We rent crop-spraying equipment to farms, and we need a folding six-rotor spraying drone for the fleet.
Customers carry it in pick-ups, knock it about, and return it wet and dirty. We need 200 a year.

1. Carry 10 kg of spray kit under the belly. The kit hangs by its own clamps on two level, parallel 16 mm round tubes, set anywhere from 120 to 180 mm apart.
2. Measure 1,200 mm between opposite motors. It takes our stock 22-inch propellers, each held by four M3 screws on a 22 mm circle. Each can pull up to 75 N, and every arm must bear that.
3. Folded, with batteries in and propellers off, it must fit a space of 900 x 900 x 600 mm (height last).
4. One person opens and closes the arms by hand, without tools and with nothing loose to lose.
5. An open arm must not shake loose in flight, nor become slack after a season of daily folding.
6. Folded arms must stay put when the craft is carried on its side.
7. It runs on two of our stock 6-cell lithium packs in series, 44.4 V together. Each holds 10 Ah, measures 170 x 70 x 60 mm, weighs 1.35 kg and has an 8 mm anti-spark plug. Packs are changed in the field by hand.
8. Weigh no more than 14 kg with packs, without propellers and spray kit.
9. Survive a landing at three times its full weight.
10. Withstand spray mist, dust and wiping down with a wet cloth.
11. Our depot must be able to replace a bent leg or a failed motor with hand tools.

The designer's answer:

**What the numbers ask**

I take 24 kg at take-off: up to 12.5 kg of craft, 10 kg of payload, and propellers and fittings. Hover needs 24 x 9.81 / 6 = 39 N per rotor. Six rotors at 75 N give 450 N, 1.9 times the weight.

The arms see their worst load at 75 N of lift. A landing at three times full weight puts 24 x 9.81 x 3 / 4 = 177 N on each leg.

Motors 600 mm from the centre are also 600 mm from their neighbours, which leaves 41 mm between 559 mm discs.

**Where the arms fold, and what holds them open**

| Choice | Option | Result |
|---|---|---|
| Arms | Fixed | 1,306 mm over the housings; the limit is 900 |
| | Fold downward | Housings hang to about 114 mm above the floor, where they get knocked |
| | Fold sideways, hinge at 200 mm radius | The 400 mm outer arms must pass outside the next hinge, 200 mm away, which makes the craft nearly 900 mm across |
| | **Fold sideways, hinge at 290 mm** | Outer arms of 310 mm lie in one ring, each motor just outside the next hinge |
| Lock | Plain pin | 0.1 mm of play, 40 mm from the pivot, is 0.8 mm at the motor, and wear adds to it |
| | Over-centre latch | Fixed stroke; needs resetting as it wears |
| | **Captive screw with a cone** | Draws the joint shut and takes up 0.8 mm |

Folded through 115.5 degrees, the housings' outer corners lie about 395 mm from the centre, so the craft fits a 790 mm circle. The motor tops are 533 mm above the floor.

**The hinge under lift**

Lift puts 75 N x 310 mm = 23 N m on the joint. The halves butt on lands, and the tongue lies 24 mm below their upper edge. That gives about 970 N of pull, shared by tongue and pivot: roughly 500 N each.

The lock screw passes through the tongue into a hardened bush in the lower jaw, so it is held on both sides. I estimate that 1.5 N m by hand draws about 1,200 N greased and 600 N dry. On the 60 degree cone, 500 N pushes the screw up with 290 N. At 0.8 mm pitch that is 0.04 N m of unscrewing torque, even without friction. A ball plunger in six flutes should hold 0.07 N m.

Six disc springs press the knuckle between phenolic washers with 1,100 N: 1,100 x 0.3 x 2 faces x 3.9 mm = 2.6 N m. An outer arm of about 0.7 kg at 0.3 m asks 2.1 N m.

**Arms and centre body**

The arm tubes are 30 x 1 mm. At the outer root clamp the moment is 75 N x 413 mm = 31 N m, or 48 MPa; 6061-T6 yields at 240 MPa. Two clamps, 87 mm apart, hold each arm between a 2.5 mm and a 2 mm plate. A 3 mm pin through plate and tube sets the arm's radius and the rotor's tilt. Closed webs between the plates shield the power board from spray, but leave a gap of about 7 mm on either side of each outer clamp.

**Rotors**

Each propeller sits directly on an outrunner with a 62 x 15 mm stator. At 170 rpm/V it runs 7,550 rpm unloaded and gives 0.056 N m/A. I estimate 1 N m in hover and 2 N m at 75 N, against ratings of 1.2 and 2 N m. The peak takes 36 A from an 80 A controller. The lower of two 8 x 19 x 6 mm bearings takes the thrust against a shoulder; the upper one floats on a wave washer.

**Gear that carries the tank and can be repaired**

Splayed legs of 18 x 1.5 mm tube, skids and braces are joined by slit tees with pinch screws. A welded frame would be scrapped for one bent leg.

The tank hangs on two 16 x 1.5 mm cross braces, 140 mm apart. With 50 N in the middle of each: 50 x 367 / 4 = 4.6 N m, or 20 MPa, and three times that, about 60 MPa, in the hard landing. A leg taken as a cantilever sees 177 N x 129 mm = 23 N m in the hard landing, or 77 MPa; if one skid takes it all, 154 MPa.

The packs lie on a tray under the body, between two low stops.

**Materials and processes at 200 a year**

Most fittings come to 800 to 2,400 a year and need accurate bores, so I mill them from bar instead of casting them.

| Pieces | Material | Process | What it asks of the shape |
|---|---|---|---|
| Plates, webs, tray | 6061-T6 | Laser cut | Flat, with tabs and slots |
| Housing covers, canopy brackets | 5052-H32 | Laser cut; brackets bent | One bend at most |
| Tubes | 6061-T6 | Sawn, drilled | Square ends |
| Hinge halves, housings, clamps, tees, sockets, knobs | 6061-T6 | Milled | Rounded pocket corners |
| Motor bases, bell caps | 6061-T6 | Turned, milled | Round bodies |
| Lock screw | 420 stainless | Turned, milled, hardened, ground | Neck between collar and thread |
| Lock tongue | 420 stainless | Milled, hardened, ground | Open seat |
| Rotor shaft, pivot bush | 303 stainless | Turned; bush flange also milled | Made from bar |
| Rotor ring | S235 steel | Turned, painted | Plain bore |
| Canopy | ASA | Vacuum formed, routed | 3 degree draft, rounded edges |
| Battery stops | 6061-T6 angle | Sawn, drilled | Constant section |
| Posts, bearing spacers | 6061-T6 | Cut from round bar, drilled | Round and straight |
| Controller shelf | Phenolic laminate | Routed | Flat |
| Power board | FR4 | Etched, soldered, varnished | Flat |
| Skid sleeves, battery pads | Foam | Cut | Constant section |

Stators, magnets, bearings, controllers, plugs, plungers, springs and avionics are bought.

**Power and leads**

The packs feed the power board through two 8 AWG leads, clipped under the lower plate. Hover draws about 90 A and the peak is 6 x 36 = 216 A; the plugs take 150 A, and 300 A at peak. There is no fuse in the flight supply, because an open one would drop the craft.

Each arm's two supply leads and signal lead run inside its tubes and pass the pivot in a braided sleeve. A loose coil in the outer tube takes up the slack when the arm opens. The supply pairs are twisted, since one service loop lies under the compass.

**Assembly and service**

1. Join the landing gear loosely, screw it to the lower plate, then tighten it on a flat table.
2. Build each arm, lay it on its pinned clamp and bolt down the caps.
3. Fit the motors, then the covers with their controllers.
4. Add webs, power board, arm plugs and controller shelf, then the upper plate and the tray.
5. Fit avionics, canopy, aerials and packs.

A leg slides out downward once its skid, with both tees, is off and the leg's own pinch screws are loose. On the leg that carries the telemetry radio, the radio's two cable ties are cut first. One too bent to slide is first sawn through. A motor comes off by four screws inside its housing; the silicone tape on its plug is cut off and wound anew.

**Check against the brief**

1. Payload: lift to be tested; it is 1.9 times the weight if the motors reach 75 N, which rests on estimated torque. Braces met, 16 mm tube at 140 mm, stressed to about 60 of 240 MPa in the hard landing.
2. Motor diagonal and propeller seat: met, 1,200 mm and four M3 on 22 mm. Arms at 75 N: tube 48 MPa; the complete joint is to be tested.
3. Folded size: met, 790 mm across where 900 is allowed, and 533 mm high where 600 is.
4. Opening by hand: met, ten turns per lock, and the screw is captive. The arms block each other, so they must be eased out one after another round the ring.
5. Locks: missed. Vibration and wear are to be tested, and no sensor tells the pilot that a lock is open. Each lock needs a sealed switch, so that no motor starts until all six screws are down; since a worn joint tightens lower, the pilot must also try each knob by hand before take-off. The switch's place beside the turning knob, a switching point that allows for 1.4 mm of wear, and its lead have to be worked out; the flight controller's eight side plugs are all used or kept for the spray kit.
6. Folded arms staying put: missed. 2.6 against 2.1 N m is a thin margin, and it depends on friction, which is to be tested. A jolt of 1.3 g already asks 1.3 x 2.1 = 2.7 N m, so each hinge needs a rubber loop, fixed to it for good, that hooks over the housing parked there; its pull, its stowing in flight and its distance from the propellers have to be worked out.
7. Packs: met. Undo two straps and the plugs, lift the packs 11 mm and draw them out at the rear.
8. Mass: the budget is 11 kg, but aluminium plates and tubes may bring it to 12.5 kg. To be weighed.
9. Hard landing: to be tested, above all the tees and the M3 socket screws.
10. Spray and dust: missed. The motor bearings have only their shields, and the motors drain through their bases. The bearings must become sealed ones of the same size (698-2RS), the gaps beside the outer clamps need foam seals, and the packs' plugs and the telemetry radio, which hang in the open, need covers. The craft so sealed is then to be tested.
11. Repair: met for legs; to be tested for motors. A shrink sleeve on the plug would need a hot-air gun besides the hand tools, so self-fusing silicone tape is wound on by hand. Two layers make 2 x 0.5 = 1 mm, and the plug has 1.5 mm free below it and 2.5 mm above. How well the tape winds there and seals against spray is to be tested.

The main weakness is endurance. The two packs hold 444 Wh; 80 % of that at 4,000 W lasts 5.3 minutes with a full tank. Larger packs would need the stops moved.

I haven't yet drawn the lock switches, the rubber loops, the sealed bearings, the foam seals or the covers into the model that follows, and I won't release the craft without them.

design.py (build123d, millimetres) builds the pieces and their assembly, and ends with product, the parts list, where each made piece names the folder of its shop programs. Part 1 of 3:

FILE: design.py
"""Folding six-rotor drone of the 1200 mm class, folded for transport: propellers and spray kit are off."""
import functools
import math

from build123d import *


# ---- Layout. Heights in the body and on the arms count from the arms' axis.
ARMS = 6
ARM_STEP = 360 // ARMS
ARM_Z = 477
MOTOR_RADIUS = 600
HINGE_RADIUS = 290
MOTOR_REACH = MOTOR_RADIUS - HINGE_RADIUS
FOLD, FOLD_REST = 115.5, 0.25

# ---- Holes and pinch collars
M3, M4, M5 = 3, 4, 5
M3_CLEAR, M4_CLEAR = 3.4, 4.5
LEAD_IN = 0.5
SOCKET_PLAY = 0.15  # drawn tube is within 0.1; the pinch screws close the rest
COLLAR_WALL = 2
LUG_W, LUG_L, LUG_SCREW, LUG_END = 11, 8, 4.5, 8.5
LUG_ROOT = 5.2
SLIT_W, SLIT_L = 2, 22

# ---- Canopy
CANOPY_WALL, CANOPY_DRAFT, CANOPY_EDGE, CANOPY_BLEND = 2, 3, 4, 12
RIM_Z, VALLEY_Z, NOSE_Z = -24, 32, 52
CANOPY_FLAT, BEVEL_FLAT = 174, 160
LOBE_TIP, LOBE_W, LOBE_FLARE = 203, 46, 30
CROWN_R, CROWN_Y, CROWN_Z = 2600, 144, 53
WING_TIP, WING_FOOT, WING_PEAK, WING_END = (9, -160, VALLEY_Z), (44, 27, VALLEY_Z), (62, 17, 50), (146, 68, 52)
WING_BEVEL_Z, WING_SLOPE = (53, 42), 0.06
NOSE_FOOT, NOSE_PEAK, NOSE_END = (0, 16, VALLEY_Z), (0, 63, NOSE_Z), (36, 161, NOSE_Z)
NOTCH_W = 33
SWELL_X, SWELL_W, SWELL_OUT, SWELL_TOP = 22, 40, 7, -9
TRIM_LIP, TRIM_WALL, TRIM_SQUEEZE = 2.5, 1.5, 0.25
CANOPY_SCREW_Z, SOFT_WASHER = -5, (7, 3.2, 1)
BRACKET_T, BRACKET_W, BRACKET_BEND, BRACKET_LAP = 1.5, 14, 3, 7
CLINCH_HOLE = 4.2

# ---- Centre body
LOWER_T, UPPER_T, WEB_T, TRAY_T = 2.5, 2, 1.5, 2
PLATE_GAP = 38
LOWER_Z, UPPER_Z = -PLATE_GAP / 2 - LOWER_T, PLATE_GAP / 2
DECK_Z = UPPER_Z + UPPER_T
PLATE_FLAT, PLATE_TIP, PLATE_TIP_W, PLATE_CORNER = 165, 192, 45, 4
OPENING_FLAT, OPENING_CORNER = 70, 10
CLAMP_RADII = (95, 182)
CLAMP_W, CLAMP_T, CLAMP_GAP, CLAMP_BOLTS = 46, 10, 1, 38
CLAMP_THREADS = (9.5, 7.5)  # in the cap, from below and from above
PIN_D, PIN_L, PIN_SEAT, PIN_HOLE, PIN_CLEAR = 3, 8, 2.98, 3.05, 3.3
POST_D, POST_BORE, POST_FLAT, POST_SIDE, POST_THREAD = 6, 2.5, 150, 24, 9
WEB_FLAT, WEB_L, TAB_W, TAB_SIDE, TAB_PLAY = 161, 124, 16, 40, 0.3
WASHER_M3 = (7, 3.2, 0.5)
GROMMET_HOLE, GROMMET_BORE, GROMMET_LIP = 9, 6, 1.5
LEAD_D, LEAD_PITCH, LEAD_Y, LEAD_SLOT = 6, 20, -8, (46, 18)  # 8 AWG; the slot passes the main plugs
LEAD_HOLES = [(s * LEAD_PITCH / 2, LEAD_Y) for s in (1, -1)]
LEAD_BEND, LEAD_VEERS, LEAD_RUNS = 19, (35, -7), (10, -12)  # minus and plus under the plate: how far each turns aside, and its x
CLIP_YS, CLIP_W, CLIP_T, CLIP_REACH = (-60, -121), 10, 1.2, 8.5
RADIO_HOLE, LAMP_HOLE, PUMP_HOLE, PUMP_HOLE_D = (-124, -76), (-20, 108), (-128, 72), 12
SMA_HOLES, SMA_HOLE = [(s * 150, 30) for s in (1, -1)], 6.5
SMA_D, SMA_PITCH, SMA_L, SMA_FLATS, SMA_NUT, SMA_TAIL, SMA_GRIP = 6.35, 25.4 / 36, 10, 8, 2, 10, 5  # RP-SMA bulkhead, 1/4-36 UNS
WHIP_D, WHIP_L, COAX_D, COAX_YS = 9, 110, 1.8, (8, 2)

# ---- Electronics
BOARD_FLAT, BOARD_T, BOARD_CORNER, BOARD_HOLE, LEAD_DRILL, XT60_DRILL = 48, 2, 4, 3.2, 4.4, 2.7
STACK_PITCH, STACK_TURN = (70, 40), -90  # turned so, the board's sockets face the gaps between the arms
LOW_SPACER, HIGH_SPACER, SPACER_D = 6, 15, 6
BOARD_Z = -PLATE_GAP / 2 + LOW_SPACER
SHELF_Z = BOARD_Z + BOARD_T + HIGH_SPACER
SHELF, SHELF_T = (80, 56), 2
XT60_W, XT60_H, XT60_PITCH, XT60_PINS, XT60_L, XT60_PLUG_L = 15.5, 8.2, 7.2, 32, 8.5, 21
XT_NOSE = 7
MR60, MR60_PITCH = (20, 8.5, 16), 6
WRAP_WALL, WRAP_TAIL = 1, 6  # two layers of 0.5 tape
SUPPLY_SOCKET, PUMP_SOCKET, SENSE_SOCKET = (0, 38), (0, -35), (0, -47)
CONTROLLER, CONTROLLER_PAD = (54, 36, 15), 3
MODULE, MODULE_X, TAPE_T = (40, 28, 11), 135, 1
GNSS_D, GNSS_H, GNSS_Y = 46, 11, 126
LAMP, LAMP_Y = (24, 24, 8), 135
ESC, ESC_X, ESC_RISER = (70, 33, 16), 1, 6
ESC_LEAD_YS, ESC_LEAD_Z, ESC_COLLAR = (6.5, -6.5, 12), 11.5, 1.5  # plus, minus and signal
WIRE_D, SIGNAL_D, PHASE_D = 4, 2, 2.5
LOOP_R, PHASE_LOOP_R, PHASE_LOOP = 15.5, 7.75, (-44, 3.25)
LOOP_TWISTS, PAIR_R = 2, 2.1
TWIST_R, TWIST_PITCH, SLACK_R, BUNDLE_Z, BUNDLE_Y = 2.6, 48, 6, -5, 2
BRAID_D, BRAID_REACH, FOLD_LEAD = 10, 30, 3

# ---- Arms
TUBE_D, TUBE_WALL = 30, 1
SLEEVE_R = TUBE_D / 2 + COLLAR_WALL
SLEEVE_L = 31
CABLE_BORE, CABLE_ROUND = 22, 1.5
FIXED_BORE, FIXED_BORE_Y = 20, 2.5  # set toward the pivot, so that the lock's catch lies wholly in its wall
RIVET_D, RIVET_HOLE, RIVET_FROM_END = 3.2, 3.3, 13
HINGE_H = 35
FIXED_T, MOVING_T = 12, 11
INNER_TUBE_L = 195
PIVOT, PIVOT_D, PIVOT_L, PIVOT_THREAD = (5, 18), 5, 39, 7
LAND_W, FACE_RELIEF, ENTRY = 12, 0.5, 0.8
EAR_R, EAR_LOW, EAR_HIGH = 6, -14, 13
KNUCKLE_R, KNUCKLE_LOW, KNUCKLE_ROOT, HEEL_RELIEF = PIVOT[0], -12, 3.1, 3
THRUST_WASHER, DISCS = (10, 5.3, 0.5), (12, 5.2, 3.9)
BUSH_D, BUSH_L, BUSH_FLANGE, BUSH_PLAY = 7, 6, 1.2, 0.03
KNUCKLE_HIGH, BUSH_Z = EAR_HIGH - THRUST_WASHER[2], KNUCKLE_LOW - THRUST_WASHER[2] - BUSH_L
LOCK, LOCK_BOSS_R = (-6, -20), 6
TONGUE_W, TONGUE_H, TONGUE_Z, TONGUE_CHAMFER, CHEEK_T = 11, 5, -9.2, 0.6, 3
TONGUE_TAIL, TONGUE_PLAY, TONGUE_PIN_X, TONGUE_PIN = 9.5, 0.1, 5, (4, 2.4, 12)  # ISO 8752 spring pin
NOTCH_Z, NOTCH_H, NOTCH_Y, NOTCH_DEPTH, NOTCH_CORNER = -9.4, 5.6, -12.8, 11.2, 2.1
CONE, CONE_MOUTH, CONE_HOLE, CONE_DRAW = 60, 8, 6, 0.8  # the tongue's seat lies CONE_DRAW nearer the joint face than the screw
GUIDE_D, GUIDE_TOP, GUIDE_MOUTH, LOCK_PLAY = 7, 11, 7.4, 0.04
PILOT_D, PILOT_BUSH_D, PILOT_BUSH_L, PILOT_SEAT = 4.1, 8, 8, 7.99  # DIN 179
FLUTES, FLUTED_D, FLUTED_Z, FLUTE_D, FLUTE_DEPTH = 6, 6.6, 8, 10, 0.45
CATCH_Z, CATCH_L, CATCH_BALL, CATCH_STROKE, CATCH_GAP = 1.3, 9, 2.5, 0.8, 0.05  # M4 spring plunger
LOCK_PITCH, LOCK_TURNS, LOCK_RESERVE = 0.8, 10, 2
LOCK_TRAVEL = LOCK_PITCH * LOCK_TURNS
LOCK_RELIEF, LOCK_RELIEF_D, LOCK_SEAT_D, LOCK_SEAT = 1.6, 3.8, 4, 8
KNOB_Z = HINGE_H / 2 + LOCK_TRAVEL + LOCK_RESERVE
KNOB_L, KNOB_W, KNOB_END, KNOB_H, KNOB_CHAMFER, KNOB_TURN = 30, 12, 5, 13, 1, 15

# ---- Motor housing, about the rotor's axis
HOUSING_W, HOUSING_BACK, HOUSING_CHEEK, HOUSING_NOSE = 44, -58, 45, 53
HOUSING_LOW, HOUSING_TOP, HOUSING_DECK, HOUSING_WALL = -HINGE_H / 2, 19, 3, 2
HOUSING_CORNER, POCKET_CORNER, WINDOW_CORNER, DECK_CHAMFER = 4, 5.5, 2.1, 0.8
HOUSING_SLEEVE, HOUSING_SEAT = 39, -59
COVER_T, COVER_THREAD = 1.5, 7
COVER_SCREWS = [(x, s * 17.5) for x in (-52.5, 41) for s in (1, -1)]
DECK_HOLES, DECK_THREAD = [(x, s * 17) for x in (-42, 41) for s in (1, -1)], 5
OUTER_TUBE_L = MOTOR_REACH + HOUSING_SEAT - MOVING_T

# ---- Motor 6215
MOTOR_D, MOTOR_H, FOOT_CIRCLE = 70, 37, 30
BASE_FOOT_D, BASE_D, BASE_CONE, BASE_H, BASE_STEP_D = 46, 62, 6, 7.5, 38
BASE_VENTS, VENT_W, VENT_R = 20, 5, 26.5
STATOR_D, STATOR_H, STATOR_BORE, STATOR_Z, SLOTS, TOOTH_W = 62, 15, 24, 11, 24, 2.6
MAGNETS, AIR_GAP = 28, 0.4
RING_BORE, RING_Z, RING_H = 66.6, 9, 20
BEARING_BORE, BEARING_D, BEARING_W, BEARING_SPLIT = 8, 19, 6, 11.5  # 698
BEARING_SPAN, LIP_BORE, SHAFT_SHORT = 24.5, 16.5, 0.5
WAVE_WASHER = (18.8, 15.8, 1)
CAP_Z, CAP_RIM_Z, CAP_CHAMFER, HUB_D = 27, 34.5, 0.8, 11
SEAT_D, PROP_CIRCLES = 28, (22, 16)
CAP_POCKET, CAP_POCKET_Z, CAP_VENTS, CAP_VENT_W, CAP_VENT_Z = (14.5, 31), 32, 12, 6, 31
SHAFT_HEAD_D, SHAFT_HEAD_H, SHAFT_SINK, SHAFT_BORE, SHAFT_THREAD = 10, 2, 2.2, 4.2, 10
PRESS, GLUE_GAP, BEARING_PRESS, BEARING_SLIDE = 0.03, 0.04, 0.012, 0.01

# ---- Landing gear
LEG_D, BRACE_D, GEAR_WALL, SKID_WALL = 18, 16, 1.5, 2
SPLAY, LEG_Y = 18, 115
SKID_X, SKID_L = 248, 550
FOAM_D, FOAM_BORE, FOAM_L, FOAM_Y = 32, 15.5, 150, 127
SKID_Z = FOAM_D / 2
BRACE_Z = 185
TEE_FLOOR, TEE_DEPTH, TEE_SLIT = 1.5, 24, 1.5
SAW_D, SAW_OFF = 40, 16
FLANGE_T, SOCKET_L, SOCKET_SEAT, SOCKET_BORE = 8, 45, 9, 12
SOCKET_SCREWS = [(0, 15.5), (0, -15.5), (-17, 0)]
TRAY_Z, TRAY, TRAY_CORNER, TRAY_SCREW_X = 360, (216, 248), 8, 100
TRAY_CLAMP_T, TRAY_CLAMP_R, TRAY_ARM_W = 10, 13.5, 14
TRAY_SLOT = (26, 6)
BATTERY, BATTERY_PAD = (70, 170, 60), 2
BATTERY_X = BATTERY[0] / 2 + 0.5
BATTERY_Z = TRAY_Z + TRAY_T + BATTERY_PAD
STOP_W, STOP_T, STOP_L, STOP_Y, STOP_SCREWS = 12, 1.5, 110, BATTERY[1] / 2 + BATTERY_PAD, (68, 7)
STRAP_W, STRAP_T, STRAP_Y, STRAP_TAIL = 20, 1.5, 45, 190
MAIN_PLUG, MAIN_PITCH, PLUG_XS, PLUG_Y, PLUG_Z = (26, 13, 22), 13, (14, -38), -148, 335
RADIO, RADIO_Z, TIE_W, TIE_PITCH = (10, 20, 44), 238, 3.6, 24
AERIAL_D, AERIAL_L = 6.5, 70

MIN, MAX = ((Align.CENTER, Align.CENTER, a) for a in (Align.MIN, Align.MAX))
UP, DOWN = (0, 0, 1), (0, 0, -1)
SIDES = [ARM_STEP * k + ARM_STEP / 2 for k in range(ARMS)]


def sin(angle):
    return math.sin(math.radians(angle))


def cos(angle):
    return math.cos(math.radians(angle))


def turned(angle, x, y):
    return x * cos(angle) - y * sin(angle), x * sin(angle) + y * cos(angle)


def facing(point, z, x=None):
    """A place at point whose Z points along z."""
    return Location(Plane(point, x_dir=x, z_dir=z))


def tan(angle):
    return math.tan(math.radians(angle))


def leg_x(z):
    return SKID_X - (z - SKID_Z) * sin(SPLAY) / cos(SPLAY)


def tee_radius(through, stem):
    return max(through / 2 + COLLAR_WALL, tee_side(stem))


def tee_side(stem):
    return stem / 2 + COLLAR_WALL + 0.5


def tee_seat(through):
    return through / 2 + TEE_FLOOR


LEG_TOP_Z = ARM_Z + LOWER_Z
LEG_L = (LEG_TOP_Z - SKID_Z) / cos(SPLAY) - SOCKET_SEAT - tee_seat(BRACE_D)
SIDE_BRACE_L = 2 * (LEG_Y - tee_seat(LEG_D))
CROSS_Y = SIDE_BRACE_L / 2 - TEE_DEPTH - tee_side(BRACE_D)  # the brace tees butt against the leg tees
CROSS_BRACE_L = 2 * (leg_x(BRACE_Z) - tee_seat(BRACE_D))
TRAY_CLAMP_Z = TRAY_Z - TRAY_CLAMP_T / 2
TRAY_ARM = leg_x(TRAY_CLAMP_Z) - TRAY_SCREW_X
CLAMP_HOLES = [turned(ARM_STEP * k, r, s * CLAMP_BOLTS / 2) for k in range(ARMS) for r in CLAMP_RADII for s in (1, -1)]
PIN_HOLES = [turned(ARM_STEP * k, CLAMP_RADII[0], 0) for k in range(ARMS)]
POST_HOLES = [turned(a, POST_FLAT, s * POST_SIDE) for a in SIDES for s in (1, -1)]
CORNERS = [(1, -1), (1, 1), (-1, 1), (-1, -1)]
SOCKET_HOLES = [(i * (leg_x(LEG_TOP_Z) + x), j * LEG_Y + y) for i, j in CORNERS for x, y in SOCKET_SCREWS]
STACK_HOLES = [(i * STACK_PITCH[0] / 2, j * STACK_PITCH[1] / 2) for i, j in CORNERS]
STACK_BOLTS = [turned(STACK_TURN, x, y) for x, y in STACK_HOLES]
MAIN_PINS = [x + s * MAIN_PITCH / 2 for x in PLUG_XS for s in (1, -1)]  # minus, on the chamfered side, and plus of each main plug
CLIPS = [(LEAD_RUNS[0], CLIP_YS[0], 1), (LEAD_RUNS[1], CLIP_YS[0], -1), (MAIN_PINS[0], CLIP_YS[1], -1), (MAIN_PINS[-1], CLIP_YS[1], 1)]  # x, y and the side of the tab
CLIP_HOLES = [(x + s * CLIP_REACH, y) for x, y, s in CLIPS]
TRAY_HOLES = [(i * TRAY_SCREW_X, j * LEG_Y) for i, j in CORNERS]
STOP_HOLES = [(i * STOP_SCREWS[0] / 2, j * (STOP_Y + STOP_SCREWS[1])) for i, j in CORNERS]
FOOT_HOLES = [turned(45 + 90 * k, FOOT_CIRCLE / 2, 0) for k in range(4)]
PROP_HOLES = [turned(45 * k, PROP_CIRCLES[k % 2] / 2, 0) for k in range(8)]
SKIRT = Vector(cos(CANOPY_DRAFT), 0, sin(CANOPY_DRAFT))
CANOPY_SCREW = Vector(CANOPY_FLAT - (CANOPY_SCREW_Z - RIM_Z) * SKIRT.Z / SKIRT.X, -POST_SIDE, CANOPY_SCREW_Z)
CANOPY_SIDES = (-90, 90)


# ---------------------------------------------------------------- shared features

def turning(profile):
    """A body of revolution about Z through (radius, height) points."""
    with BuildPart() as body:
        with BuildSketch(Plane.XZ):
            Polygon(*profile, align=None)
        revolve(axis=Axis.Z)
    return body.part


def tube(d, bore, length):
    with BuildPart() as body:
        with BuildSketch():
            Circle(d / 2)
            Circle(bore / 2, mode=Mode.SUBTRACT)
        extrude(amount=length)
    return body.part


def collar(radius):
    """Section of a pinch collar, with its lug toward +X."""
    with BuildSketch() as section:
        Circle(radius)
        Rectangle(radius + LUG_END, LUG_W, align=(Align.MIN, Align.CENTER))
        fillet(section.vertices().filter_by(lambda v: 0 < v.X < radius and abs(v.Y) > 1), LUG_ROOT)
        fillet(section.vertices().group_by(Axis.X)[-1], 1.5)
    return section.sketch


def sleeve(radius, length):
    """A collar whose mouth is at z = 0; behind the lug only a low pad stays."""
    with BuildPart() as body:
        extrude(collar(radius), amount=-length)
        with Locations((radius + 0.5, 0, -LUG_L)):
            Box(LUG_END, 2 * radius, length, align=(Align.MIN, Align.CENTER, Align.MAX), mode=Mode.SUBTRACT)
    return body.part


def bore(d, depth):
    """The room of a socket whose mouth is at z = 0, with its lead-in."""
    r = (d + SOCKET_PLAY) / 2
    return turning([(0, 0), (0, -depth), (r, -depth), (r, -LEAD_IN), (r + LEAD_IN, 0)])


def pinch_hole(reach=LUG_W):
    """The room of a pinch screw along Z: clear above the slit, tapped M3 below it."""
    return turning([(0, reach), (0, -reach), (M3 / 2, -reach), (M3 / 2, 0), (M3_CLEAR / 2, 0), (M3_CLEAR / 2, reach)])


def pinch_place(radius):
    return facing((radius + LUG_SCREW, 0, -LUG_L / 2), (0, 1, 0))


def sleeve_room(d, depth, rivets=True):
    """What is cut from a sleeve: bore, slit, pinch screw and rivet holes."""
    radius = d / 2 + COLLAR_WALL
    with BuildPart() as room:
        add(bore(d, depth))
        with BuildSketch(Plane.YZ):
            SlotOverall(2 * SLIT_L, SLIT_W, rotation=90)
        extrude(amount=radius + LUG_END)
        add(pinch_hole().moved(pinch_place(radius)))
        if rivets:
            with Locations((0, 0, RIVET_FROM_END - depth)):
                Cylinder(RIVET_HOLE / 2, 2 * radius + 2, rotation=(90, 0, 0))
    return room.part


FIXED_MOUTH = facing((-FIXED_T - SLEEVE_L, 0, 0), (-1, 0, 0), DOWN)
MOVING_MOUTH = facing((MOVING_T + SLEEVE_L, 0, 0), (1, 0, 0), DOWN)
HOUSING_MOUTH = facing((HOUSING_BACK - HOUSING_SLEEVE, 0, 0), (-1, 0, 0), DOWN)
HOUSING_DEPTH = HOUSING_SEAT - HOUSING_BACK + HOUSING_SLEEVE
SOCKET_MOUTH = facing((0, 0, -SOCKET_L), DOWN, (1, 0, 0))


# ---------------------------------------------------------------- canopy

def wall(angle, reach, z, lean, rise=0):
    """A plane that faces outward at this angle and leans inward; rise tilts it sideways."""
    normal = Vector(cos(lean), -rise, sin(lean)).rotate(Axis.Z, angle)
    across = Vector(UP).cross(normal)
    return Plane((*turned(angle, reach, 0), z), x_dir=across, z_dir=normal)


def bank(a, b, c):
    """The sloping plane through three points, facing up."""
    normal = (Vector(b) - Vector(a)).cross(Vector(c) - Vector(a))
    return Plane(a, z_dir=normal if normal.Z > 0 else -normal)


def blended(planes, inset):
    """What lies behind a row of planes, with a wide blend from each to the next."""
    with BuildPart() as room:
        Box(4 * LOBE_TIP, 4 * LOBE_TIP, LOBE_TIP)
        for plane in planes:
            split(bisect_by=plane.offset(-inset), keep=Keep.BOTTOM)
        fillet(room.edges().filter_by(lambda e: sum(abs(plane.to_local_coords(e @ 0.5).Z + inset) < 1e-3 for plane in planes) == 2), CANOPY_BLEND - inset)
    return room.part


def facets(planes, inset, low, crowned=False, ends=(), blends=()):
    """One convex part of the canopy, cut from a block by its facets, edges rounded; each of the blends is a row of facets that flow into each other, and ends lie inside other parts."""
    half = LOBE_TIP + 40
    with BuildPart() as part:
        with BuildSketch(Plane.YZ):
            with Locations((0, low)):
                Rectangle(2 * half, CROWN_Z + 10 - low, align=(Align.CENTER, Align.MIN))
            if crowned:
                with Locations((CROWN_Y, CROWN_Z - CROWN_R)):
                    Circle(CROWN_R - inset, mode=Mode.INTERSECT)
        extrude(amount=half, both=True)
        for plane in planes:
            split(bisect_by=plane.offset(-inset), keep=Keep.BOTTOM)
        fillet(part.edges().filter_by(lambda e: e.center().Z > low + 0.1), CANOPY_EDGE - inset)
        for row in blends:
            add(blended(row, inset), mode=Mode.INTERSECT)
        for plane in ends:
            split(bisect_by=plane, keep=Keep.BOTTOM)
    return part.part


@functools.cache
def canopy_form(inset, low):
    """The canopy as a solid down to low: hexagon, six lobes, two wings, the wedge between them, and two swells in the front rim."""
    skirt = {a: wall(a, CANOPY_FLAT, RIM_Z, CANOPY_DRAFT) for a in range(-150, 180, ARM_STEP)}
    valley = Plane.XY.offset(VALLEY_Z)
    bevels = {a: wall(a, BEVEL_FLAT, VALLEY_Z, 50) for a in skirt}
    flank = LOBE_TIP * sin(LOBE_FLARE) + LOBE_W / 2 * cos(LOBE_FLARE)

    def corner(angle):
        return wall(angle, CANOPY_FLAT + 8, 0, 0)

    def lobe(angle, crowned):
        sides = [wall(angle + s * (90 - LOBE_FLARE), flank, RIM_Z, CANOPY_DRAFT) for s in (1, -1)]
        top = [] if crowned else [valley]
        return facets([wall(angle, LOBE_TIP, RIM_Z, CANOPY_DRAFT), *sides, *top], inset, low, crowned, [wall(angle + 180, 10 - BEVEL_FLAT, 0, 0)])

    def swell(x):
        top, crest = (x, (SWELL_TOP - RIM_Z) * tan(CANOPY_DRAFT) - CANOPY_FLAT, SWELL_TOP), (x, -CANOPY_FLAT - SWELL_OUT, RIM_Z)
        return facets([bank(top, crest, (x + s * SWELL_W / 2, -CANOPY_FLAT, RIM_Z)) for s in (1, -1)], inset, low, ends=[wall(90, 3 * CANOPY_WALL - CANOPY_FLAT, 0, 0)])

    hexagon = facets([*skirt.values(), valley, *bevels.values()], inset, low, ends=[corner(ARM_STEP * k) for k in range(ARMS)], blends=[(skirt[a], bevels[a], valley) for a in skirt])
    wing_bevels = [wall(30, BEVEL_FLAT, WING_BEVEL_Z[0], 45), wall(-30, BEVEL_FLAT, WING_BEVEL_Z[1], 45, WING_SLOPE), bevels[-90]]
    wing_banks = [bank(WING_TIP, WING_FOOT, WING_PEAK), bank(WING_FOOT, WING_PEAK, WING_END)]
    wing = facets([skirt[30], skirt[-30], *wing_bevels, *wing_banks], inset, VALLEY_Z - 16, True, [corner(0), corner(-ARM_STEP), wall(-90, BEVEL_FLAT + 4, 0, 0)],
                  zip((skirt[30], skirt[-30]), wing_bevels))
    nose_banks = [bank(NOSE_FOOT, NOSE_PEAK, (s * NOSE_END[0], *NOSE_END[1:])) for s in (1, -1)]
    nose = facets([wall(90, NOSE_END[1], NOSE_Z, 14), Plane.XY.offset(NOSE_Z), *nose_banks], inset, VALLEY_Z - 16)
    with BuildPart() as side:
        for part in (wing, lobe(0, True), lobe(-ARM_STEP, True)):
            add(part)
    with BuildPart() as form:
        for part in (hexagon, lobe(ARM_STEP, False), lobe(2 * ARM_STEP, False), side.part, side.part.mirror(Plane.YZ), nose, swell(SWELL_X), swell(-SWELL_X)):
            add(part)
    return form.part


def make_canopy():
    with BuildPart() as canopy:
        add(canopy_form(0, RIM_Z))
        add(canopy_form(CANOPY_WALL, RIM_Z - 10), mode=Mode.SUBTRACT)
        for k in range(ARMS):
            with BuildSketch(wall(ARM_STEP * k, LOBE_TIP - 15, 0, 0)):
                add(arch(NOTCH_W, -2 * RIM_Z))
            extrude(amount=20, mode=Mode.SUBTRACT)
        with Locations(*[Rot(0, 0, a) * facing(CANOPY_SCREW, SKIRT) for a in CANOPY_SIDES]):
            Cylinder(M3_CLEAR / 2, 4 * CANOPY_WALL, mode=Mode.SUBTRACT)
    return canopy.part


def arch(width, drop):
    with BuildSketch() as shape:
        Circle(width / 2)
        Rectangle(width, drop, align=(Align.CENTER, Align.MAX))
    return shape.sketch


def make_canopy_trim():
    """Rubber angle, stuck in a notch from inside; squeezed on the arm, it carries the canopy. Z leaves the canopy's skin."""
    drop = -RIM_Z - 1
    with BuildPart() as trim:
        with BuildSketch():
            add(arch(NOTCH_W + 2 * TRIM_LIP, drop))
            add(arch(TUBE_D - 2 * TRIM_SQUEEZE, drop), mode=Mode.SUBTRACT)
        extrude(amount=-CANOPY_WALL - TRIM_WALL)
        with BuildSketch():
            add(arch(2 * NOTCH_W, 2 * drop))
            add(arch(NOTCH_W, 2 * drop), mode=Mode.SUBTRACT)
        extrude(amount=-CANOPY_WALL, mode=Mode.SUBTRACT)
    return trim.part


BRACKET_HOLE = CANOPY_SCREW - SKIRT * CANOPY_WALL - Vector(POST_FLAT, -POST_SIDE, DECK_Z)
BRACKET_DOWN = Vector(SKIRT.Z, 0, -SKIRT.X)
BRACKET_END = BRACKET_HOLE + BRACKET_DOWN * BRACKET_LAP - SKIRT * BRACKET_T
BRACKET_KNEE = BRACKET_END + BRACKET_DOWN * (BRACKET_END.Z / SKIRT.X)


def make_canopy_bracket():
    knee, end = BRACKET_HOLE - BRACKET_DOWN * ((BRACKET_T - BRACKET_HOLE.Z) / SKIRT.X), BRACKET_END + SKIRT * BRACKET_T
    with BuildPart() as bracket:
        with BuildSketch(Plane.XZ) as side:
            Polygon((-BRACKET_LAP, BRACKET_T), (-BRACKET_LAP, 0), *[(p.X, p.Z) for p in (BRACKET_KNEE, BRACKET_END, end, knee)], align=None)
            fillet(side.vertices().sort_by_distance((knee.X, knee.Z))[0], BRACKET_BEND + BRACKET_T)
            fillet(side.vertices().sort_by_distance((BRACKET_KNEE.X, BRACKET_KNEE.Z))[0], BRACKET_BEND)
        extrude(amount=BRACKET_W / 2, both=True)
        Hole(M3_CLEAR / 2)
        with Locations(facing(BRACKET_HOLE, SKIRT)):
            Hole(CLINCH_HOLE / 2, 2 * BRACKET_T)
    return bracket.part


# ---------------------------------------------------------------- centre body

def plate_outline():
    """What both centre plates share: outline, web slots, and holes for clamps and posts."""
    flare = 30
    with BuildSketch() as outline:
        RegularPolygon(PLATE_FLAT, ARMS, major_radius=False)
        with PolarLocations(PLATE_TIP - flare / 2, ARMS):
            Trapezoid(PLATE_TIP_W + 2 * flare * sin(LOBE_FLARE) / cos(LOBE_FLARE), flare, 90 - LOBE_FLARE, rotation=-90)
        fillet(outline.vertices(), PLATE_CORNER)
        with Locations(*CLAMP_HOLES, *POST_HOLES):
            Circle(M3_CLEAR / 2, mode=Mode.SUBTRACT)
        with PolarLocations(WEB_FLAT, ARMS, SIDES[0]), Locations((0, TAB_SIDE), (0, -TAB_SIDE)):
            Rectangle(WEB_T + TAB_PLAY, TAB_W + 2 * TAB_PLAY, mode=Mode.SUBTRACT)
    return outline.sketch


def make_lower_plate():
    with BuildPart() as plate:
        extrude(plate_outline(), amount=LOWER_T)
        for d, points in ((M3_CLEAR, SOCKET_HOLES + STACK_BOLTS + CLIP_HOLES), (PIN_CLEAR, PIN_HOLES), (GROMMET_HOLE, [RADIO_HOLE, LAMP_HOLE]), (PUMP_HOLE_D, [PUMP_HOLE]), (SMA_HOLE, SMA_HOLES)):
            with Locations(*points):
                Hole(d / 2)
        with BuildSketch(), Locations(turned(STACK_TURN, 0, LEAD_Y)):
            SlotOverall(*LEAD_SLOT, rotation=STACK_TURN)
        extrude(amount=LOWER_T, mode=Mode.SUBTRACT)
    return plate.part


def make_upper_plate():
    with BuildPart() as plate:
        extrude(plate_outline(), amount=UPPER_T)
        with BuildSketch() as opening:
            RegularPolygon(OPENING_FLAT, ARMS, major_radius=False, rotation=SIDES[0])
            fillet(opening.vertices(), OPENING_CORNER)
        extrude(amount=UPPER_T, mode=Mode.SUBTRACT)
    return plate.part


def make_side_web():
    """Closed, to keep spray from the board; the tabs' corners are cut as a lead-in."""
    with BuildPart() as web:
        with BuildSketch() as outline:
            Rectangle(WEB_L, PLATE_GAP - TAB_PLAY / 3)
            with GridLocations(2 * TAB_SIDE, 0, 2, 1):
                Rectangle(TAB_W, PLATE_GAP + 2 * UPPER_T)
            chamfer(outline.vertices().filter_by(lambda v: abs(v.Y) > PLATE_GAP / 2), ENTRY)
        extrude(amount=WEB_T)
    return web.part


CLAMP_H = (PLATE_GAP - CLAMP_GAP) / 2
CLAMP_SCREWS = [(s * CLAMP_BOLTS / 2, 0) for s in (1, -1)]


def clamp_half():
    """The tube's axis is Z, and the plate lies on +Y. The halves stay a gap apart, so that their screws pinch the tube."""
    with BuildPart() as half:
        with BuildSketch():
            with Locations((0, CLAMP_GAP / 2)):
                Rectangle(CLAMP_W, CLAMP_H, align=(Align.CENTER, Align.MIN))
            Circle(TUBE_D / 2, mode=Mode.SUBTRACT)
        extrude(amount=CLAMP_T / 2, both=True)
    return half.part


def make_root_clamp():
    """The lower half. In the inner one of each arm a pin is pressed, which finds plate and tube and sets the rotor upright."""
    with BuildPart() as clamp:
        add(clamp_half())
        with Locations(Plane.XZ):
            Hole(PIN_SEAT / 2)
            with Locations(*CLAMP_SCREWS):
                Hole(M3_CLEAR / 2)
    return clamp.part


def make_clamp_cap():
    """The upper half, tapped from below for the clamp bolts and from above for the upper plate's screws."""
    with BuildPart() as cap:
        add(clamp_half())
        with Locations(Plane.XZ), Locations(*CLAMP_SCREWS):
            Hole(POST_BORE / 2)
        for y, out, depth in zip((CLAMP_GAP / 2, PLATE_GAP / 2), (-1, 1), CLAMP_THREADS):
            with Locations(*[facing((x, y, 0), (0, out, 0)) for x, _ in CLAMP_SCREWS]):
                Hole(M3 / 2, depth)
    return cap.part


def make_post():
    with BuildPart() as post:
        Cylinder(POST_D / 2, PLATE_GAP, align=MIN)
        Hole(POST_BORE / 2)
        with Locations((0, 0, 0), (0, 0, PLATE_GAP - POST_THREAD)):
            Cylinder(M3 / 2, POST_THREAD, align=MIN, mode=Mode.SUBTRACT)
    return post.part


def make_power_board():
    with BuildPart() as board:
        with BuildSketch() as outline:
            RegularPolygon(BOARD_FLAT, ARMS, major_radius=False, rotation=SIDES[0])
            fillet(outline.vertices(), BOARD_CORNER)
        extrude(amount=BOARD_T)
        with Locations(*STACK_HOLES):
            Hole(BOARD_HOLE / 2)
        with Locations(*LEAD_HOLES):
            Hole(LEAD_DRILL / 2)
        with PolarLocations(XT60_PINS, ARMS), GridLocations(0, XT60_PITCH, 1, 2):
            Hole(XT60_DRILL / 2)
    return board.part


def make_controller_shelf():
    with BuildPart() as shelf:
        with BuildSketch():
            RectangleRounded(*SHELF, 5)
        extrude(amount=SHELF_T)
        with Locations(*STACK_HOLES):
            Hole(M3_CLEAR / 2)
    return shelf.part


# ---------------------------------------------------------------- arms

def arm_tube(length, rivets):
    with BuildPart() as body:
        add(tube(TUBE_D, TUBE_D - 2 * TUBE_WALL, length))
        with Locations(*[(0, 0, z) for z in rivets]):
            Cylinder(RIVET_HOLE / 2, TUBE_D + 2, rotation=(90, 0, 0), mode=Mode.SUBTRACT)
    return body.part


INNER_RIVETS = [INNER_TUBE_L - RIVET_FROM_END]
OUTER_RIVETS = [RIVET_FROM_END, OUTER_TUBE_L - RIVET_FROM_END]
TUBE_START = HINGE_RADIUS - FIXED_T - INNER_TUBE_L
TUBE_PIN = facing((TUBE_D / 2, 0, CLAMP_RADII[0] - TUBE_START), (1, 0, 0))


def make_inner_tube():
    with BuildPart() as body:
        add(arm_tube(INNER_TUBE_L, INNER_RIVETS))
        with Locations(TUBE_PIN):
            Hole(PIN_HOLE / 2, 2 * TUBE_WALL)
    return body.part


def make_outer_tube():
    return arm_tube(OUTER_TUBE_L, OUTER_RIVETS)


def cable_way(d, depth):
    """The room of a hinge half's cable bore; its mouth at z = 0 is rounded for the leads."""
    r = d / 2
    with BuildPart() as room:
        with BuildSketch(Plane.XZ):
            with BuildLine():
                Polyline((r + CABLE_ROUND, 0), (0, 0), (0, -depth), (r, -depth), (r, -CABLE_ROUND))
                RadiusArc((r, -CABLE_ROUND), (r + CABLE_ROUND, 0), CABLE_ROUND)
            make_face()
        revolve(axis=Axis.Z)
    return room.part


EAR_TIP, TONGUE_TOP = PIVOT[0] + EAR_R, TONGUE_Z + TONGUE_H
CONE_AT = (LOCK[0] + CONE_DRAW, LOCK[1])
TONGUE_PIN_AT, TONGUE_SLOT_Z = (TONGUE_PIN_X, LOCK[1]), TONGUE_Z - TONGUE_PLAY / 2
CATCH_NOSE = facing((LOCK[0], LOCK[1] + GUIDE_D / 2 + CATCH_GAP, CATCH_Z), (0, -1, 0))


def make_fixed_hinge():
    """Two ears on one side, the lock's jaws on the other. The halves butt at x = 0 on two lands between them, so that the lock also pulls the pivot tight."""
    lock_side, ear_side = LOCK[1] - LOCK_BOSS_R, PIVOT[1] + EAR_R
    with BuildPart() as half:
        with BuildSketch() as plan:
            with Locations((-FIXED_T, lock_side)):
                Rectangle(FIXED_T - FACE_RELIEF, ear_side - lock_side, align=Align.MIN)
            fillet(plan.vertices().group_by(Axis.Y)[0], LOCK_BOSS_R - FACE_RELIEF)
            chamfer(plan.vertices().group_by(Axis.Y)[-1].sort_by(Axis.X)[0], EAR_R / 2)
            Rectangle(FIXED_T, LAND_W, align=(Align.MAX, Align.CENTER))
            with Locations((PIVOT[0] / 2, PIVOT[1])):
                SlotCenterToCenter(PIVOT[0], 2 * EAR_R)
        extrude(amount=HINGE_H / 2, both=True)
        with BuildSketch(Plane.XZ.offset(-PIVOT[1])):
            Polygon((-FACE_RELIEF, EAR_LOW), (EAR_TIP - ENTRY, EAR_LOW), (EAR_TIP + ENTRY, EAR_LOW - 2 * ENTRY), (EAR_TIP + ENTRY, EAR_HIGH + 2 * ENTRY), (EAR_TIP - ENTRY, EAR_HIGH), (-FACE_RELIEF, EAR_HIGH), align=None)
        extrude(amount=EAR_R + 1, both=True, mode=Mode.SUBTRACT)
        add(sleeve(SLEEVE_R, SLEEVE_L).moved(FIXED_MOUTH))
        add(sleeve_room(TUBE_D, SLEEVE_L).moved(FIXED_MOUTH), mode=Mode.SUBTRACT)
        add(cable_way(FIXED_BORE, FIXED_T).moved(facing((0, FIXED_BORE_Y, 0), (1, 0, 0))), mode=Mode.SUBTRACT)
        with BuildSketch(Plane.YZ):
            with Locations((NOTCH_Y, NOTCH_Z)):
                RectangleRounded(-lock_side, NOTCH_H, NOTCH_CORNER, align=(Align.MAX, Align.MIN))
        extrude(amount=-NOTCH_DEPTH, mode=Mode.SUBTRACT)
        with Locations(facing((*PIVOT, -HINGE_H / 2), DOWN)):
            CounterBoreHole(PIVOT_D / 2, BUSH_D / 2, HINGE_H / 2)
        with Locations(facing((*LOCK, -HINGE_H / 2), DOWN)):
            CounterBoreHole(M5 / 2, GUIDE_D / 2, HINGE_H / 2 + GUIDE_TOP)
            CounterSinkHole(PILOT_SEAT / 2, PILOT_SEAT / 2 + LEAD_IN, HINGE_H / 2 + NOTCH_Z, 90)
        with Locations(facing((*LOCK, NOTCH_Z + NOTCH_H), DOWN)):
            CounterSinkHole(GUIDE_D / 2, GUIDE_MOUTH / 2, 1, CONE)
        with Locations(facing((LOCK[0], 0, CATCH_Z), (0, 1, 0))):  # the catch's thread, and the way to it across the cable bore
            Cylinder(M4 / 2, -LOCK[1], align=MAX, mode=Mode.SUBTRACT)
            Cylinder(M4_CLEAR / 2, ear_side, align=MIN, mode=Mode.SUBTRACT)
    return half.part


def make_moving_hinge():
    """Drawn open; the tongue is pinned between two cheeks. Folded, the knuckle's heel stays clear of the fixed face: the housing meets the next arm first."""
    lock_side, heel_way = LOCK[1] - TONGUE_W / 2, 90 - FOLD - HEEL_RELIEF
    heel = Vector(PIVOT) + Vector(turned(heel_way, 0, KNUCKLE_R))
    heel_end = (MOVING_T, heel.Y + (MOVING_T - heel.X) * tan(heel_way))
    with BuildPart() as half:
        with BuildSketch(Plane.YZ) as section:
            Circle(SLEEVE_R)
            with Locations((0, KNUCKLE_LOW)):
                Rectangle(PIVOT[1] + EAR_R, KNUCKLE_HIGH - KNUCKLE_LOW, align=Align.MIN)
            with Locations((0, TONGUE_Z - CHEEK_T)):
                Rectangle(-lock_side, TONGUE_H + 2 * CHEEK_T, align=(Align.MAX, Align.MIN))
            fillet(section.vertices().filter_by(lambda v: abs(v.X) < SLEEVE_R), KNUCKLE_ROOT)
        extrude(amount=MOVING_T)
        with BuildSketch():
            with BuildLine():
                Polyline((0, PIVOT[1]), (0, lock_side), (MOVING_T, lock_side), heel_end, heel)
                RadiusArc((0, PIVOT[1]), heel, KNUCKLE_R)
            make_face()
        extrude(amount=HINGE_H / 2, both=True, mode=Mode.INTERSECT)
        add(sleeve(SLEEVE_R, SLEEVE_L + MOVING_T).moved(MOVING_MOUTH))
        add(sleeve_room(TUBE_D, SLEEVE_L).moved(MOVING_MOUTH), mode=Mode.SUBTRACT)
        add(cable_way(CABLE_BORE, MOVING_T).moved(facing((0, 0, 0), (-1, 0, 0))), mode=Mode.SUBTRACT)
        with Locations(PIVOT):
            Hole(PIVOT_D / 2)
        with BuildSketch(Plane.YZ), Locations((NOTCH_Y, TONGUE_SLOT_Z)):
            RectangleRounded(-lock_side, TONGUE_H + TONGUE_PLAY, NOTCH_CORNER, align=(Align.MAX, Align.MIN))
        extrude(amount=TONGUE_TAIL + TONGUE_PLAY, mode=Mode.SUBTRACT)
        with Locations(TONGUE_PIN_AT):
            Hole(TONGUE_PIN[0] / 2)
    return half.part


TONGUE_END, TONGUE_HOLE = TONGUE_TAIL - CONE_AT[0], (TONGUE_PIN_X - CONE_AT[0], 0)


def make_lock_tongue():
    """A hardened eye, about the axis of its seat for the lock screw's cone."""
    with BuildPart() as tongue:
        with BuildSketch():
            Circle(TONGUE_W / 2)
            Rectangle(TONGUE_END, TONGUE_W, align=(Align.MIN, Align.CENTER))
        extrude(amount=TONGUE_H)
        chamfer(tongue.edges().filter_by(Plane.XY), TONGUE_CHAMFER)
        with Locations((0, 0, TONGUE_H)):
            CounterSinkHole(CONE_HOLE / 2, CONE_MOUTH / 2, TONGUE_H, CONE)
        with Locations(TONGUE_HOLE):
            Hole(TONGUE_PIN[0] / 2)
    return tongue.part


BUSH_BACK = PIVOT[0] + FACE_RELIEF - 2 * BUSH_PLAY


def make_pivot_bush():
    """Slides in the lower ear and presses the knuckle against the upper one; its flange's square back lies on the joint face, so it can't turn."""
    with BuildPart() as bush:
        Cylinder((BUSH_D - BUSH_PLAY) / 2, BUSH_L, align=MIN)
        chamfer(bush.edges().group_by(Axis.Z)[0], LEAD_IN / 2)
        with BuildSketch(Plane.XY.offset(BUSH_L)):
            Circle(KNUCKLE_R)
            Rectangle(BUSH_BACK, 2 * KNUCKLE_R, align=(Align.MAX, Align.CENTER))
        extrude(amount=-BUSH_FLANGE)
        Hole(PIVOT_D / 2)
    return bush.part


def on_cone(radius):
    """A point of the lock screw's cone, unscrewed; screwed down, the cone bears on the far flank of the tongue's seat."""
    return radius, round(TONGUE_TOP + LOCK_TRAVEL + (radius + CONE_DRAW - CONE_MOUTH / 2) / tan(CONE / 2), 2)


GUIDE_R, PILOT_R, LOCK_SEAT_R = (GUIDE_D - LOCK_PLAY) / 2, (PILOT_D - LOCK_PLAY) / 2, (LOCK_SEAT_D + PRESS) / 2
LOCK_TIP, LOCK_TOP = NOTCH_Z + NOTCH_H, KNOB_Z + LOCK_SEAT
LOCK_NOSE = [(PILOT_R - ENTRY, LOCK_TIP), (PILOT_R, LOCK_TIP + ENTRY), on_cone(PILOT_R), on_cone(GUIDE_R)]
LOCK_COLLAR = [(GUIDE_R, FLUTED_Z - 0.3), (FLUTED_D / 2, FLUTED_Z), (FLUTED_D / 2, GUIDE_TOP)]
FLUTE_AXIS = (FLUTED_D + FLUTE_D) / 2 - FLUTE_DEPTH
LOCK_NECK = [(LOCK_RELIEF_D / 2, GUIDE_TOP), (LOCK_RELIEF_D / 2, GUIDE_TOP + LOCK_RELIEF), (M5 / 2, GUIDE_TOP + LOCK_RELIEF)]
LOCK_HEAD = [(M5 / 2, KNOB_Z), (LOCK_SEAT_R, KNOB_Z), (LOCK_SEAT_R, LOCK_TOP - LEAD_IN), (LOCK_SEAT_R - 0.2, LOCK_TOP)]


def make_lock_screw():
    """From the tip: pilot for the lower jaw, the cone that draws the joint shut, guide, fluted collar for the catch, M5, and the knurled seat for the knob.
    It goes in from below, with PTFE grease on cone, guide and thread, and the collar keeps it captive."""
    with BuildPart() as screw:
        add(turning([(0, LOCK_TIP), *LOCK_NOSE, *LOCK_COLLAR, *LOCK_NECK, *LOCK_HEAD, (0, LOCK_TOP)]))
        with Locations((0, 0, FLUTED_Z)), PolarLocations(FLUTE_AXIS, FLUTES):
            Cylinder(FLUTE_D / 2, GUIDE_TOP - FLUTED_Z, align=MIN, mode=Mode.SUBTRACT)
    return screw.part


def make_lock_knob():
    with BuildPart() as knob:
        with BuildSketch() as plan:
            Polygon((0, KNOB_W / 2), (-KNOB_L / 2, KNOB_END / 2), (-KNOB_L / 2, -KNOB_END / 2), (0, -KNOB_W / 2), (KNOB_L / 2, -KNOB_END / 2), (KNOB_L / 2, KNOB_END / 2), align=None)
            fillet(plan.vertices(), 2)
        extrude(amount=KNOB_H)
        chamfer(knob.edges().group_by(Axis.Z)[-1], KNOB_CHAMFER)
        with Locations(facing((0, 0, 0), DOWN)):
            Hole(LOCK_SEAT_D / 2, LOCK_SEAT + 1)
    return knob.part


def housing_outline():
    with BuildSketch() as outline:
        with BuildLine():
            Polyline((HOUSING_CHEEK, HOUSING_W / 2), (HOUSING_BACK, HOUSING_W / 2), (HOUSING_BACK, -HOUSING_W / 2), (HOUSING_CHEEK, -HOUSING_W / 2))
            ThreePointArc((HOUSING_CHEEK, -HOUSING_W / 2), (HOUSING_NOSE, 0), (HOUSING_CHEEK, HOUSING_W / 2))
        make_face()
        fillet(outline.vertices().filter_by(lambda v: v.X > 0), HOUSING_CORNER)
        chamfer(outline.vertices().group_by(Axis.X)[0], HOUSING_CORNER - 1)
    return outline.sketch

def make_motor_housing():
    """Open below for the speed controller; the corners stay full for the cover's screws."""
    (back, beside), (front, _) = COVER_SCREWS[0], COVER_SCREWS[-1]
    depth = HOUSING_TOP - HOUSING_DECK - HOUSING_LOW
    with BuildPart() as housing:
        extrude(housing_outline().moved(Pos(0, 0, HOUSING_LOW)), amount=HOUSING_TOP - HOUSING_LOW, dir=UP)
        chamfer(housing.edges().group_by(Axis.Z)[-1], DECK_CHAMFER)
        add(sleeve(SLEEVE_R, HOUSING_SLEEVE).moved(HOUSING_MOUTH))
        with BuildSketch(Plane.XY.offset(HOUSING_LOW)):
            with Locations(((back + front) / 2, 0)):
                RectangleRounded(front - back - 8, HOUSING_W - 2 * HOUSING_WALL, POCKET_CORNER)
            with Locations(((HOUSING_BACK + HOUSING_NOSE) / 2, 0)):
                RectangleRounded(HOUSING_NOSE - HOUSING_BACK - 7, 2 * beside - 8, POCKET_CORNER)
        extrude(amount=depth, mode=Mode.SUBTRACT)
        with BuildSketch(Plane.XY.offset(HOUSING_TOP)) as windows:
            Polygon((-53, -12), (-22, -12), (-22, 12), (-53, 12), align=None)
            Polygon((22, -12), (45, -12), (48, 0), (45, 12), (22, 12), align=None)
            with Locations((-40, 0)):
                Rectangle(3, HOUSING_W, rotation=25, mode=Mode.SUBTRACT)  # rib
            fillet(windows.vertices(), WINDOW_CORNER)
            Circle(LIP_BORE / 2)
        extrude(amount=-HOUSING_DECK, mode=Mode.SUBTRACT)
        with Locations(*FOOT_HOLES):
            Hole(M4_CLEAR / 2)
        with Locations(*[facing((x, y, HOUSING_LOW), DOWN) for x, y in COVER_SCREWS]):
            Hole(M3 / 2, COVER_THREAD)
        with Locations(*[(x, y, HOUSING_TOP) for x, y in DECK_HOLES]):  # for a nozzle bracket
            Hole(M3 / 2, DECK_THREAD)
        add(sleeve_room(TUBE_D, HOUSING_DEPTH).moved(HOUSING_MOUTH), mode=Mode.SUBTRACT)
        with Locations(HOUSING_MOUTH):
            Hole(CABLE_BORE / 2, HOUSING_SLEEVE + 10)
    return housing.part


def make_housing_cover():
    with BuildPart() as cover:
        extrude(housing_outline(), amount=COVER_T, dir=UP)
        with Locations(*COVER_SCREWS):
            Hole(M3_CLEAR / 2)
        with BuildSketch():  # air and drain slots behind and before the controller
            with Locations(*[(x, 0) for x in (-46, -40, 40, 46)]):
                SlotOverall(20, 3, rotation=90)
        extrude(amount=COVER_T, mode=Mode.SUBTRACT)
    return cover.part


# ---------------------------------------------------------------- motor

BASE_TOP, BASE_BOSS_R = STATOR_Z + STATOR_H, (STATOR_BORE - GLUE_GAP) / 2
BASE_UPPER = [(BASE_BOSS_R - LEAD_IN, BASE_TOP), (BASE_BOSS_R, BASE_TOP - LEAD_IN), (BASE_BOSS_R, STATOR_Z), (BASE_STEP_D / 2, STATOR_Z), (BASE_STEP_D / 2, BASE_H), (BASE_D / 2, BASE_H), (BASE_D / 2, BASE_CONE)]
BASE_LOWER = [(BASE_FOOT_D / 2, 0), (BASE_D / 2, BASE_CONE)]
TIGHT_SEAT_R, LOOSE_SEAT_R, WAVE_Z = (BEARING_D - BEARING_PRESS) / 2, (BEARING_D + BEARING_SLIDE) / 2, BEARING_SPAN - BEARING_W - WAVE_WASHER[2]
LOWER_SEAT = [(TIGHT_SEAT_R + 0.3, 0), (TIGHT_SEAT_R, 0.3), (TIGHT_SEAT_R, BEARING_W), (LIP_BORE / 2, BEARING_W)]
UPPER_SEAT = [(LOOSE_SEAT_R + 0.3, BASE_TOP), (LOOSE_SEAT_R, BASE_TOP - 0.3), (LOOSE_SEAT_R, WAVE_Z), (LIP_BORE / 2, WAVE_Z)]
CAP_SEAT_Z, CAP_SPIGOT_R = RING_Z + RING_H, (RING_BORE - GLUE_GAP) / 2
CAP_UNDER = [(HUB_D / 2, BEARING_SPAN), (HUB_D / 2, CAP_Z), (CAP_SPIGOT_R - 0.3, CAP_Z), (CAP_SPIGOT_R, CAP_Z + 0.3), (CAP_SPIGOT_R, CAP_SEAT_Z), (MOTOR_D / 2, CAP_SEAT_Z), (MOTOR_D / 2, CAP_RIM_Z - CAP_CHAMFER)]
CAP_OVER = [(SEAT_D / 2, MOTOR_H), (MOTOR_D / 2 - CAP_CHAMFER, CAP_RIM_Z), (MOTOR_D / 2, CAP_RIM_Z - CAP_CHAMFER)]
SHAFT_NECK_Z, SHAFT_R, SHAFT_SEAT_R = MOTOR_H - SHAFT_SINK, (BEARING_BORE - BEARING_SLIDE) / 2, (BEARING_BORE + PRESS) / 2
SHAFT_PROFILE = [(SHAFT_R - 0.3, SHAFT_SHORT), (SHAFT_R, SHAFT_SHORT + 0.3), (SHAFT_R, BEARING_SPAN), (SHAFT_SEAT_R, BEARING_SPAN + 0.3), (SHAFT_SEAT_R, SHAFT_NECK_Z), (SHAFT_HEAD_D / 2 - 0.1, SHAFT_NECK_Z), (SHAFT_HEAD_D / 2 - 0.1, SHAFT_NECK_Z + SHAFT_HEAD_H)]
RING_INSIDE = [(RING_BORE / 2 + 0.3, CAP_SEAT_Z), (RING_BORE / 2, CAP_SEAT_Z - 0.3), (RING_BORE / 2, RING_Z)]


def make_motor_base():
    """Finned foot and bearing tube. The lower bearing is pressed up to the shoulder and takes the thrust; the upper one floats on a wave washer."""
    with BuildPart() as base:
        add(turning([*BASE_UPPER, BASE_LOWER[0], *LOWER_SEAT, *UPPER_SEAT[::-1]]))
        with BuildSketch():
            with PolarLocations(VENT_R + BASE_CONE / 2, BASE_VENTS):
                SlotCenterToCenter(BASE_CONE, VENT_W)
        extrude(amount=BASE_H, mode=Mode.SUBTRACT)
        with Locations(*FOOT_HOLES):
            Hole(M4 / 2)
    return base.part


def make_bell_cap():
    """Closed top with the propeller seat: M3 on circles of 22 and 16. The pocket's rim takes the balancing putty."""
    inner, outer = CAP_POCKET
    centre = [(SHAFT_HEAD_D / 2, MOTOR_H), (SHAFT_HEAD_D / 2, SHAFT_NECK_Z), (BEARING_BORE / 2, SHAFT_NECK_Z), (BEARING_BORE / 2, BEARING_SPAN)]
    with BuildPart() as cap:
        add(turning([*CAP_UNDER, CAP_OVER[1], CAP_OVER[0], *centre]))
        add(tube(2 * outer, 2 * inner, CAP_POCKET_Z), mode=Mode.SUBTRACT)
        with PolarLocations(outer + 1, CAP_VENTS):
            Box(8, CAP_VENT_W, CAP_VENT_Z, align=MIN, mode=Mode.SUBTRACT)
        with Locations(*PROP_HOLES):
            Hole(M3 / 2)
    return cap.part


def make_rotor_ring():
    return turning([(MOTOR_D / 2, RING_Z), (MOTOR_D / 2, CAP_SEAT_Z), *RING_INSIDE])


def make_rotor_shaft():
    """Slides through the bearings and ends short of the lower one, so that its screw clamps inner rings and spacer against the hub."""
    inside = [(SHAFT_BORE / 2, SHAFT_PROFILE[-1][1]), (SHAFT_BORE / 2, SHAFT_THREAD), (M5 / 2, SHAFT_THREAD), (M5 / 2, SHAFT_SHORT)]
    return turning([*SHAFT_PROFILE, *inside])


SPACER_BORE, SPACER_L = BEARING_BORE + 0.05, BEARING_SPAN - 2 * BEARING_W


def make_bearing_spacer():
    """Between the inner rings: the shaft screw's force passes the balls by."""
    return tube(HUB_D, SPACER_BORE, SPACER_L)


def make_stator_core():
    with BuildPart() as core:
        with BuildSketch(Plane.XY.offset(STATOR_Z)):
            Circle(STATOR_D / 2)
            Circle(STATOR_D / 2 - 1.5, mode=Mode.SUBTRACT)
            with PolarLocations(STATOR_D / 2, SLOTS, 180 / SLOTS):
                Rectangle(6, 1.8, mode=Mode.SUBTRACT)
            with PolarLocations(STATOR_D / 2 - 7, SLOTS):
                Rectangle(12, TOOTH_W)
            Circle(BASE_STEP_D / 2 + 1)
            Circle(STATOR_BORE / 2, mode=Mode.SUBTRACT)
        extrude(amount=STATOR_H)
    return core.part


COIL_R, COIL_L, COIL_T = 21, 8, 1.3


def make_winding():
    """A coil on each tooth, and the ring of wires that links them."""
    with BuildPart() as coil:
        with BuildSketch(Plane.YZ):
            RectangleRounded(TOOTH_W + 2 * COIL_T, STATOR_H + 4, 2)
            Rectangle(TOOTH_W, STATOR_H, mode=Mode.SUBTRACT)
        extrude(amount=COIL_L)
    with BuildPart() as winding:
        with Locations((0, 0, STATOR_Z + STATOR_H / 2)), PolarLocations(COIL_R, SLOTS):
            add(coil.part)
        add(tube(2 * COIL_R + 2, 2 * COIL_R - 4, COIL_T).moved(Pos(0, 0, BASE_TOP + 0.2)))
    return winding.part


def make_magnet_ring():  # 28 arc magnets in their spacer cage, whose rim stops on the cap, drawn as one ring
    outside = RING_BORE - GLUE_GAP
    with BuildPart() as ring:
        with BuildSketch(Plane.XY.offset(STATOR_Z)):
            Circle(outside / 2)
            Circle(STATOR_D / 2 + AIR_GAP, mode=Mode.SUBTRACT)
            with PolarLocations(STATOR_D / 2, MAGNETS):
                Rectangle(3.4, 1.2, mode=Mode.SUBTRACT)
        extrude(amount=CAP_Z - STATOR_Z)
    return ring.part


# ---------------------------------------------------------------- landing gear

def gear_tube(d, length, thickness=GEAR_WALL):
    return tube(d, d - 2 * thickness, length)


def make_leg():
    return gear_tube(LEG_D, LEG_L)


def make_skid():
    return gear_tube(BRACE_D, SKID_L, SKID_WALL)


def make_side_brace():
    return gear_tube(BRACE_D, SIDE_BRACE_L)


def make_cross_brace():
    return gear_tube(BRACE_D, CROSS_BRACE_L)


def make_skid_sleeve():
    return tube(FOAM_D, FOAM_BORE, FOAM_L)


def tee_screws(through, stem):
    """The middles of a tee's two pinch screws: at the ring, and at the stem."""
    x = tee_radius(through, stem) + LUG_SCREW
    return facing((x, 0, 0), DOWN), facing((x, 0, tee_seat(through) + TEE_DEPTH - LUG_L / 2), (0, 1, 0))


def tee(through, stem):
    """One tube runs through along Y, the other ends in the stem on +Z; both are slit and pinched on +X."""
    radius, top = tee_radius(through, stem), tee_seat(through) + TEE_DEPTH
    shoulder, stem_r = radius + 1, stem / 2 + COLLAR_WALL
    with BuildPart() as body:
        with BuildSketch(Plane.XZ) as side:
            add(collar(radius))
            Rectangle(2 * radius, top, align=(Align.CENTER, Align.MIN))
            with Locations((0, top)):
                Rectangle(radius + LUG_END, LUG_L, align=(Align.MIN, Align.MAX))
            with Locations((radius, LUG_W / 2)):
                Rectangle(LUG_ROOT, top - LUG_L - LUG_W / 2, align=Align.MIN)
                RectangleRounded(4 * LUG_ROOT, top - LUG_L - LUG_W / 2, LUG_ROOT, align=Align.MIN, mode=Mode.SUBTRACT)
        extrude(amount=tee_side(stem), both=True)
        with BuildSketch(Plane.XY.offset(shoulder)):
            Rectangle(top * 2, top * 2)
            add(collar(stem_r), mode=Mode.SUBTRACT)
            Rectangle(top, LUG_W, align=(Align.MIN, Align.CENTER), mode=Mode.SUBTRACT)
        extrude(amount=top, mode=Mode.SUBTRACT)
        for s in (1, -1):
            add(bore(through, stem_r + 1).moved(facing((0, s * tee_side(stem), 0), (0, s, 0))), mode=Mode.SUBTRACT)
        add(bore(stem, TEE_DEPTH).moved(Pos(0, 0, top)), mode=Mode.SUBTRACT)
        Box(top, top, TEE_SLIT, align=(Align.MIN, Align.CENTER, Align.CENTER), mode=Mode.SUBTRACT)
        with Locations((stem / 2 + SAW_OFF, 0, top - LUG_L / 2)):
            Cylinder(SAW_D / 2, TEE_SLIT, rotation=(90, 0, 0), mode=Mode.SUBTRACT)
        for place in tee_screws(through, stem):
            add(pinch_hole().moved(place), mode=Mode.SUBTRACT)
    return body.part


SKID_TEE, LEG_TEE, BRACE_TEE = (BRACE_D, LEG_D), (LEG_D, BRACE_D), (BRACE_D, BRACE_D)


def make_skid_tee():
    return tee(*SKID_TEE)


def make_leg_tee():
    return tee(*LEG_TEE)


def make_brace_tee():
    return tee(*BRACE_TEE)


SOCKET_R = LEG_D / 2 + COLLAR_WALL
SOCKET_FACE = Rot(0, SPLAY, 0)
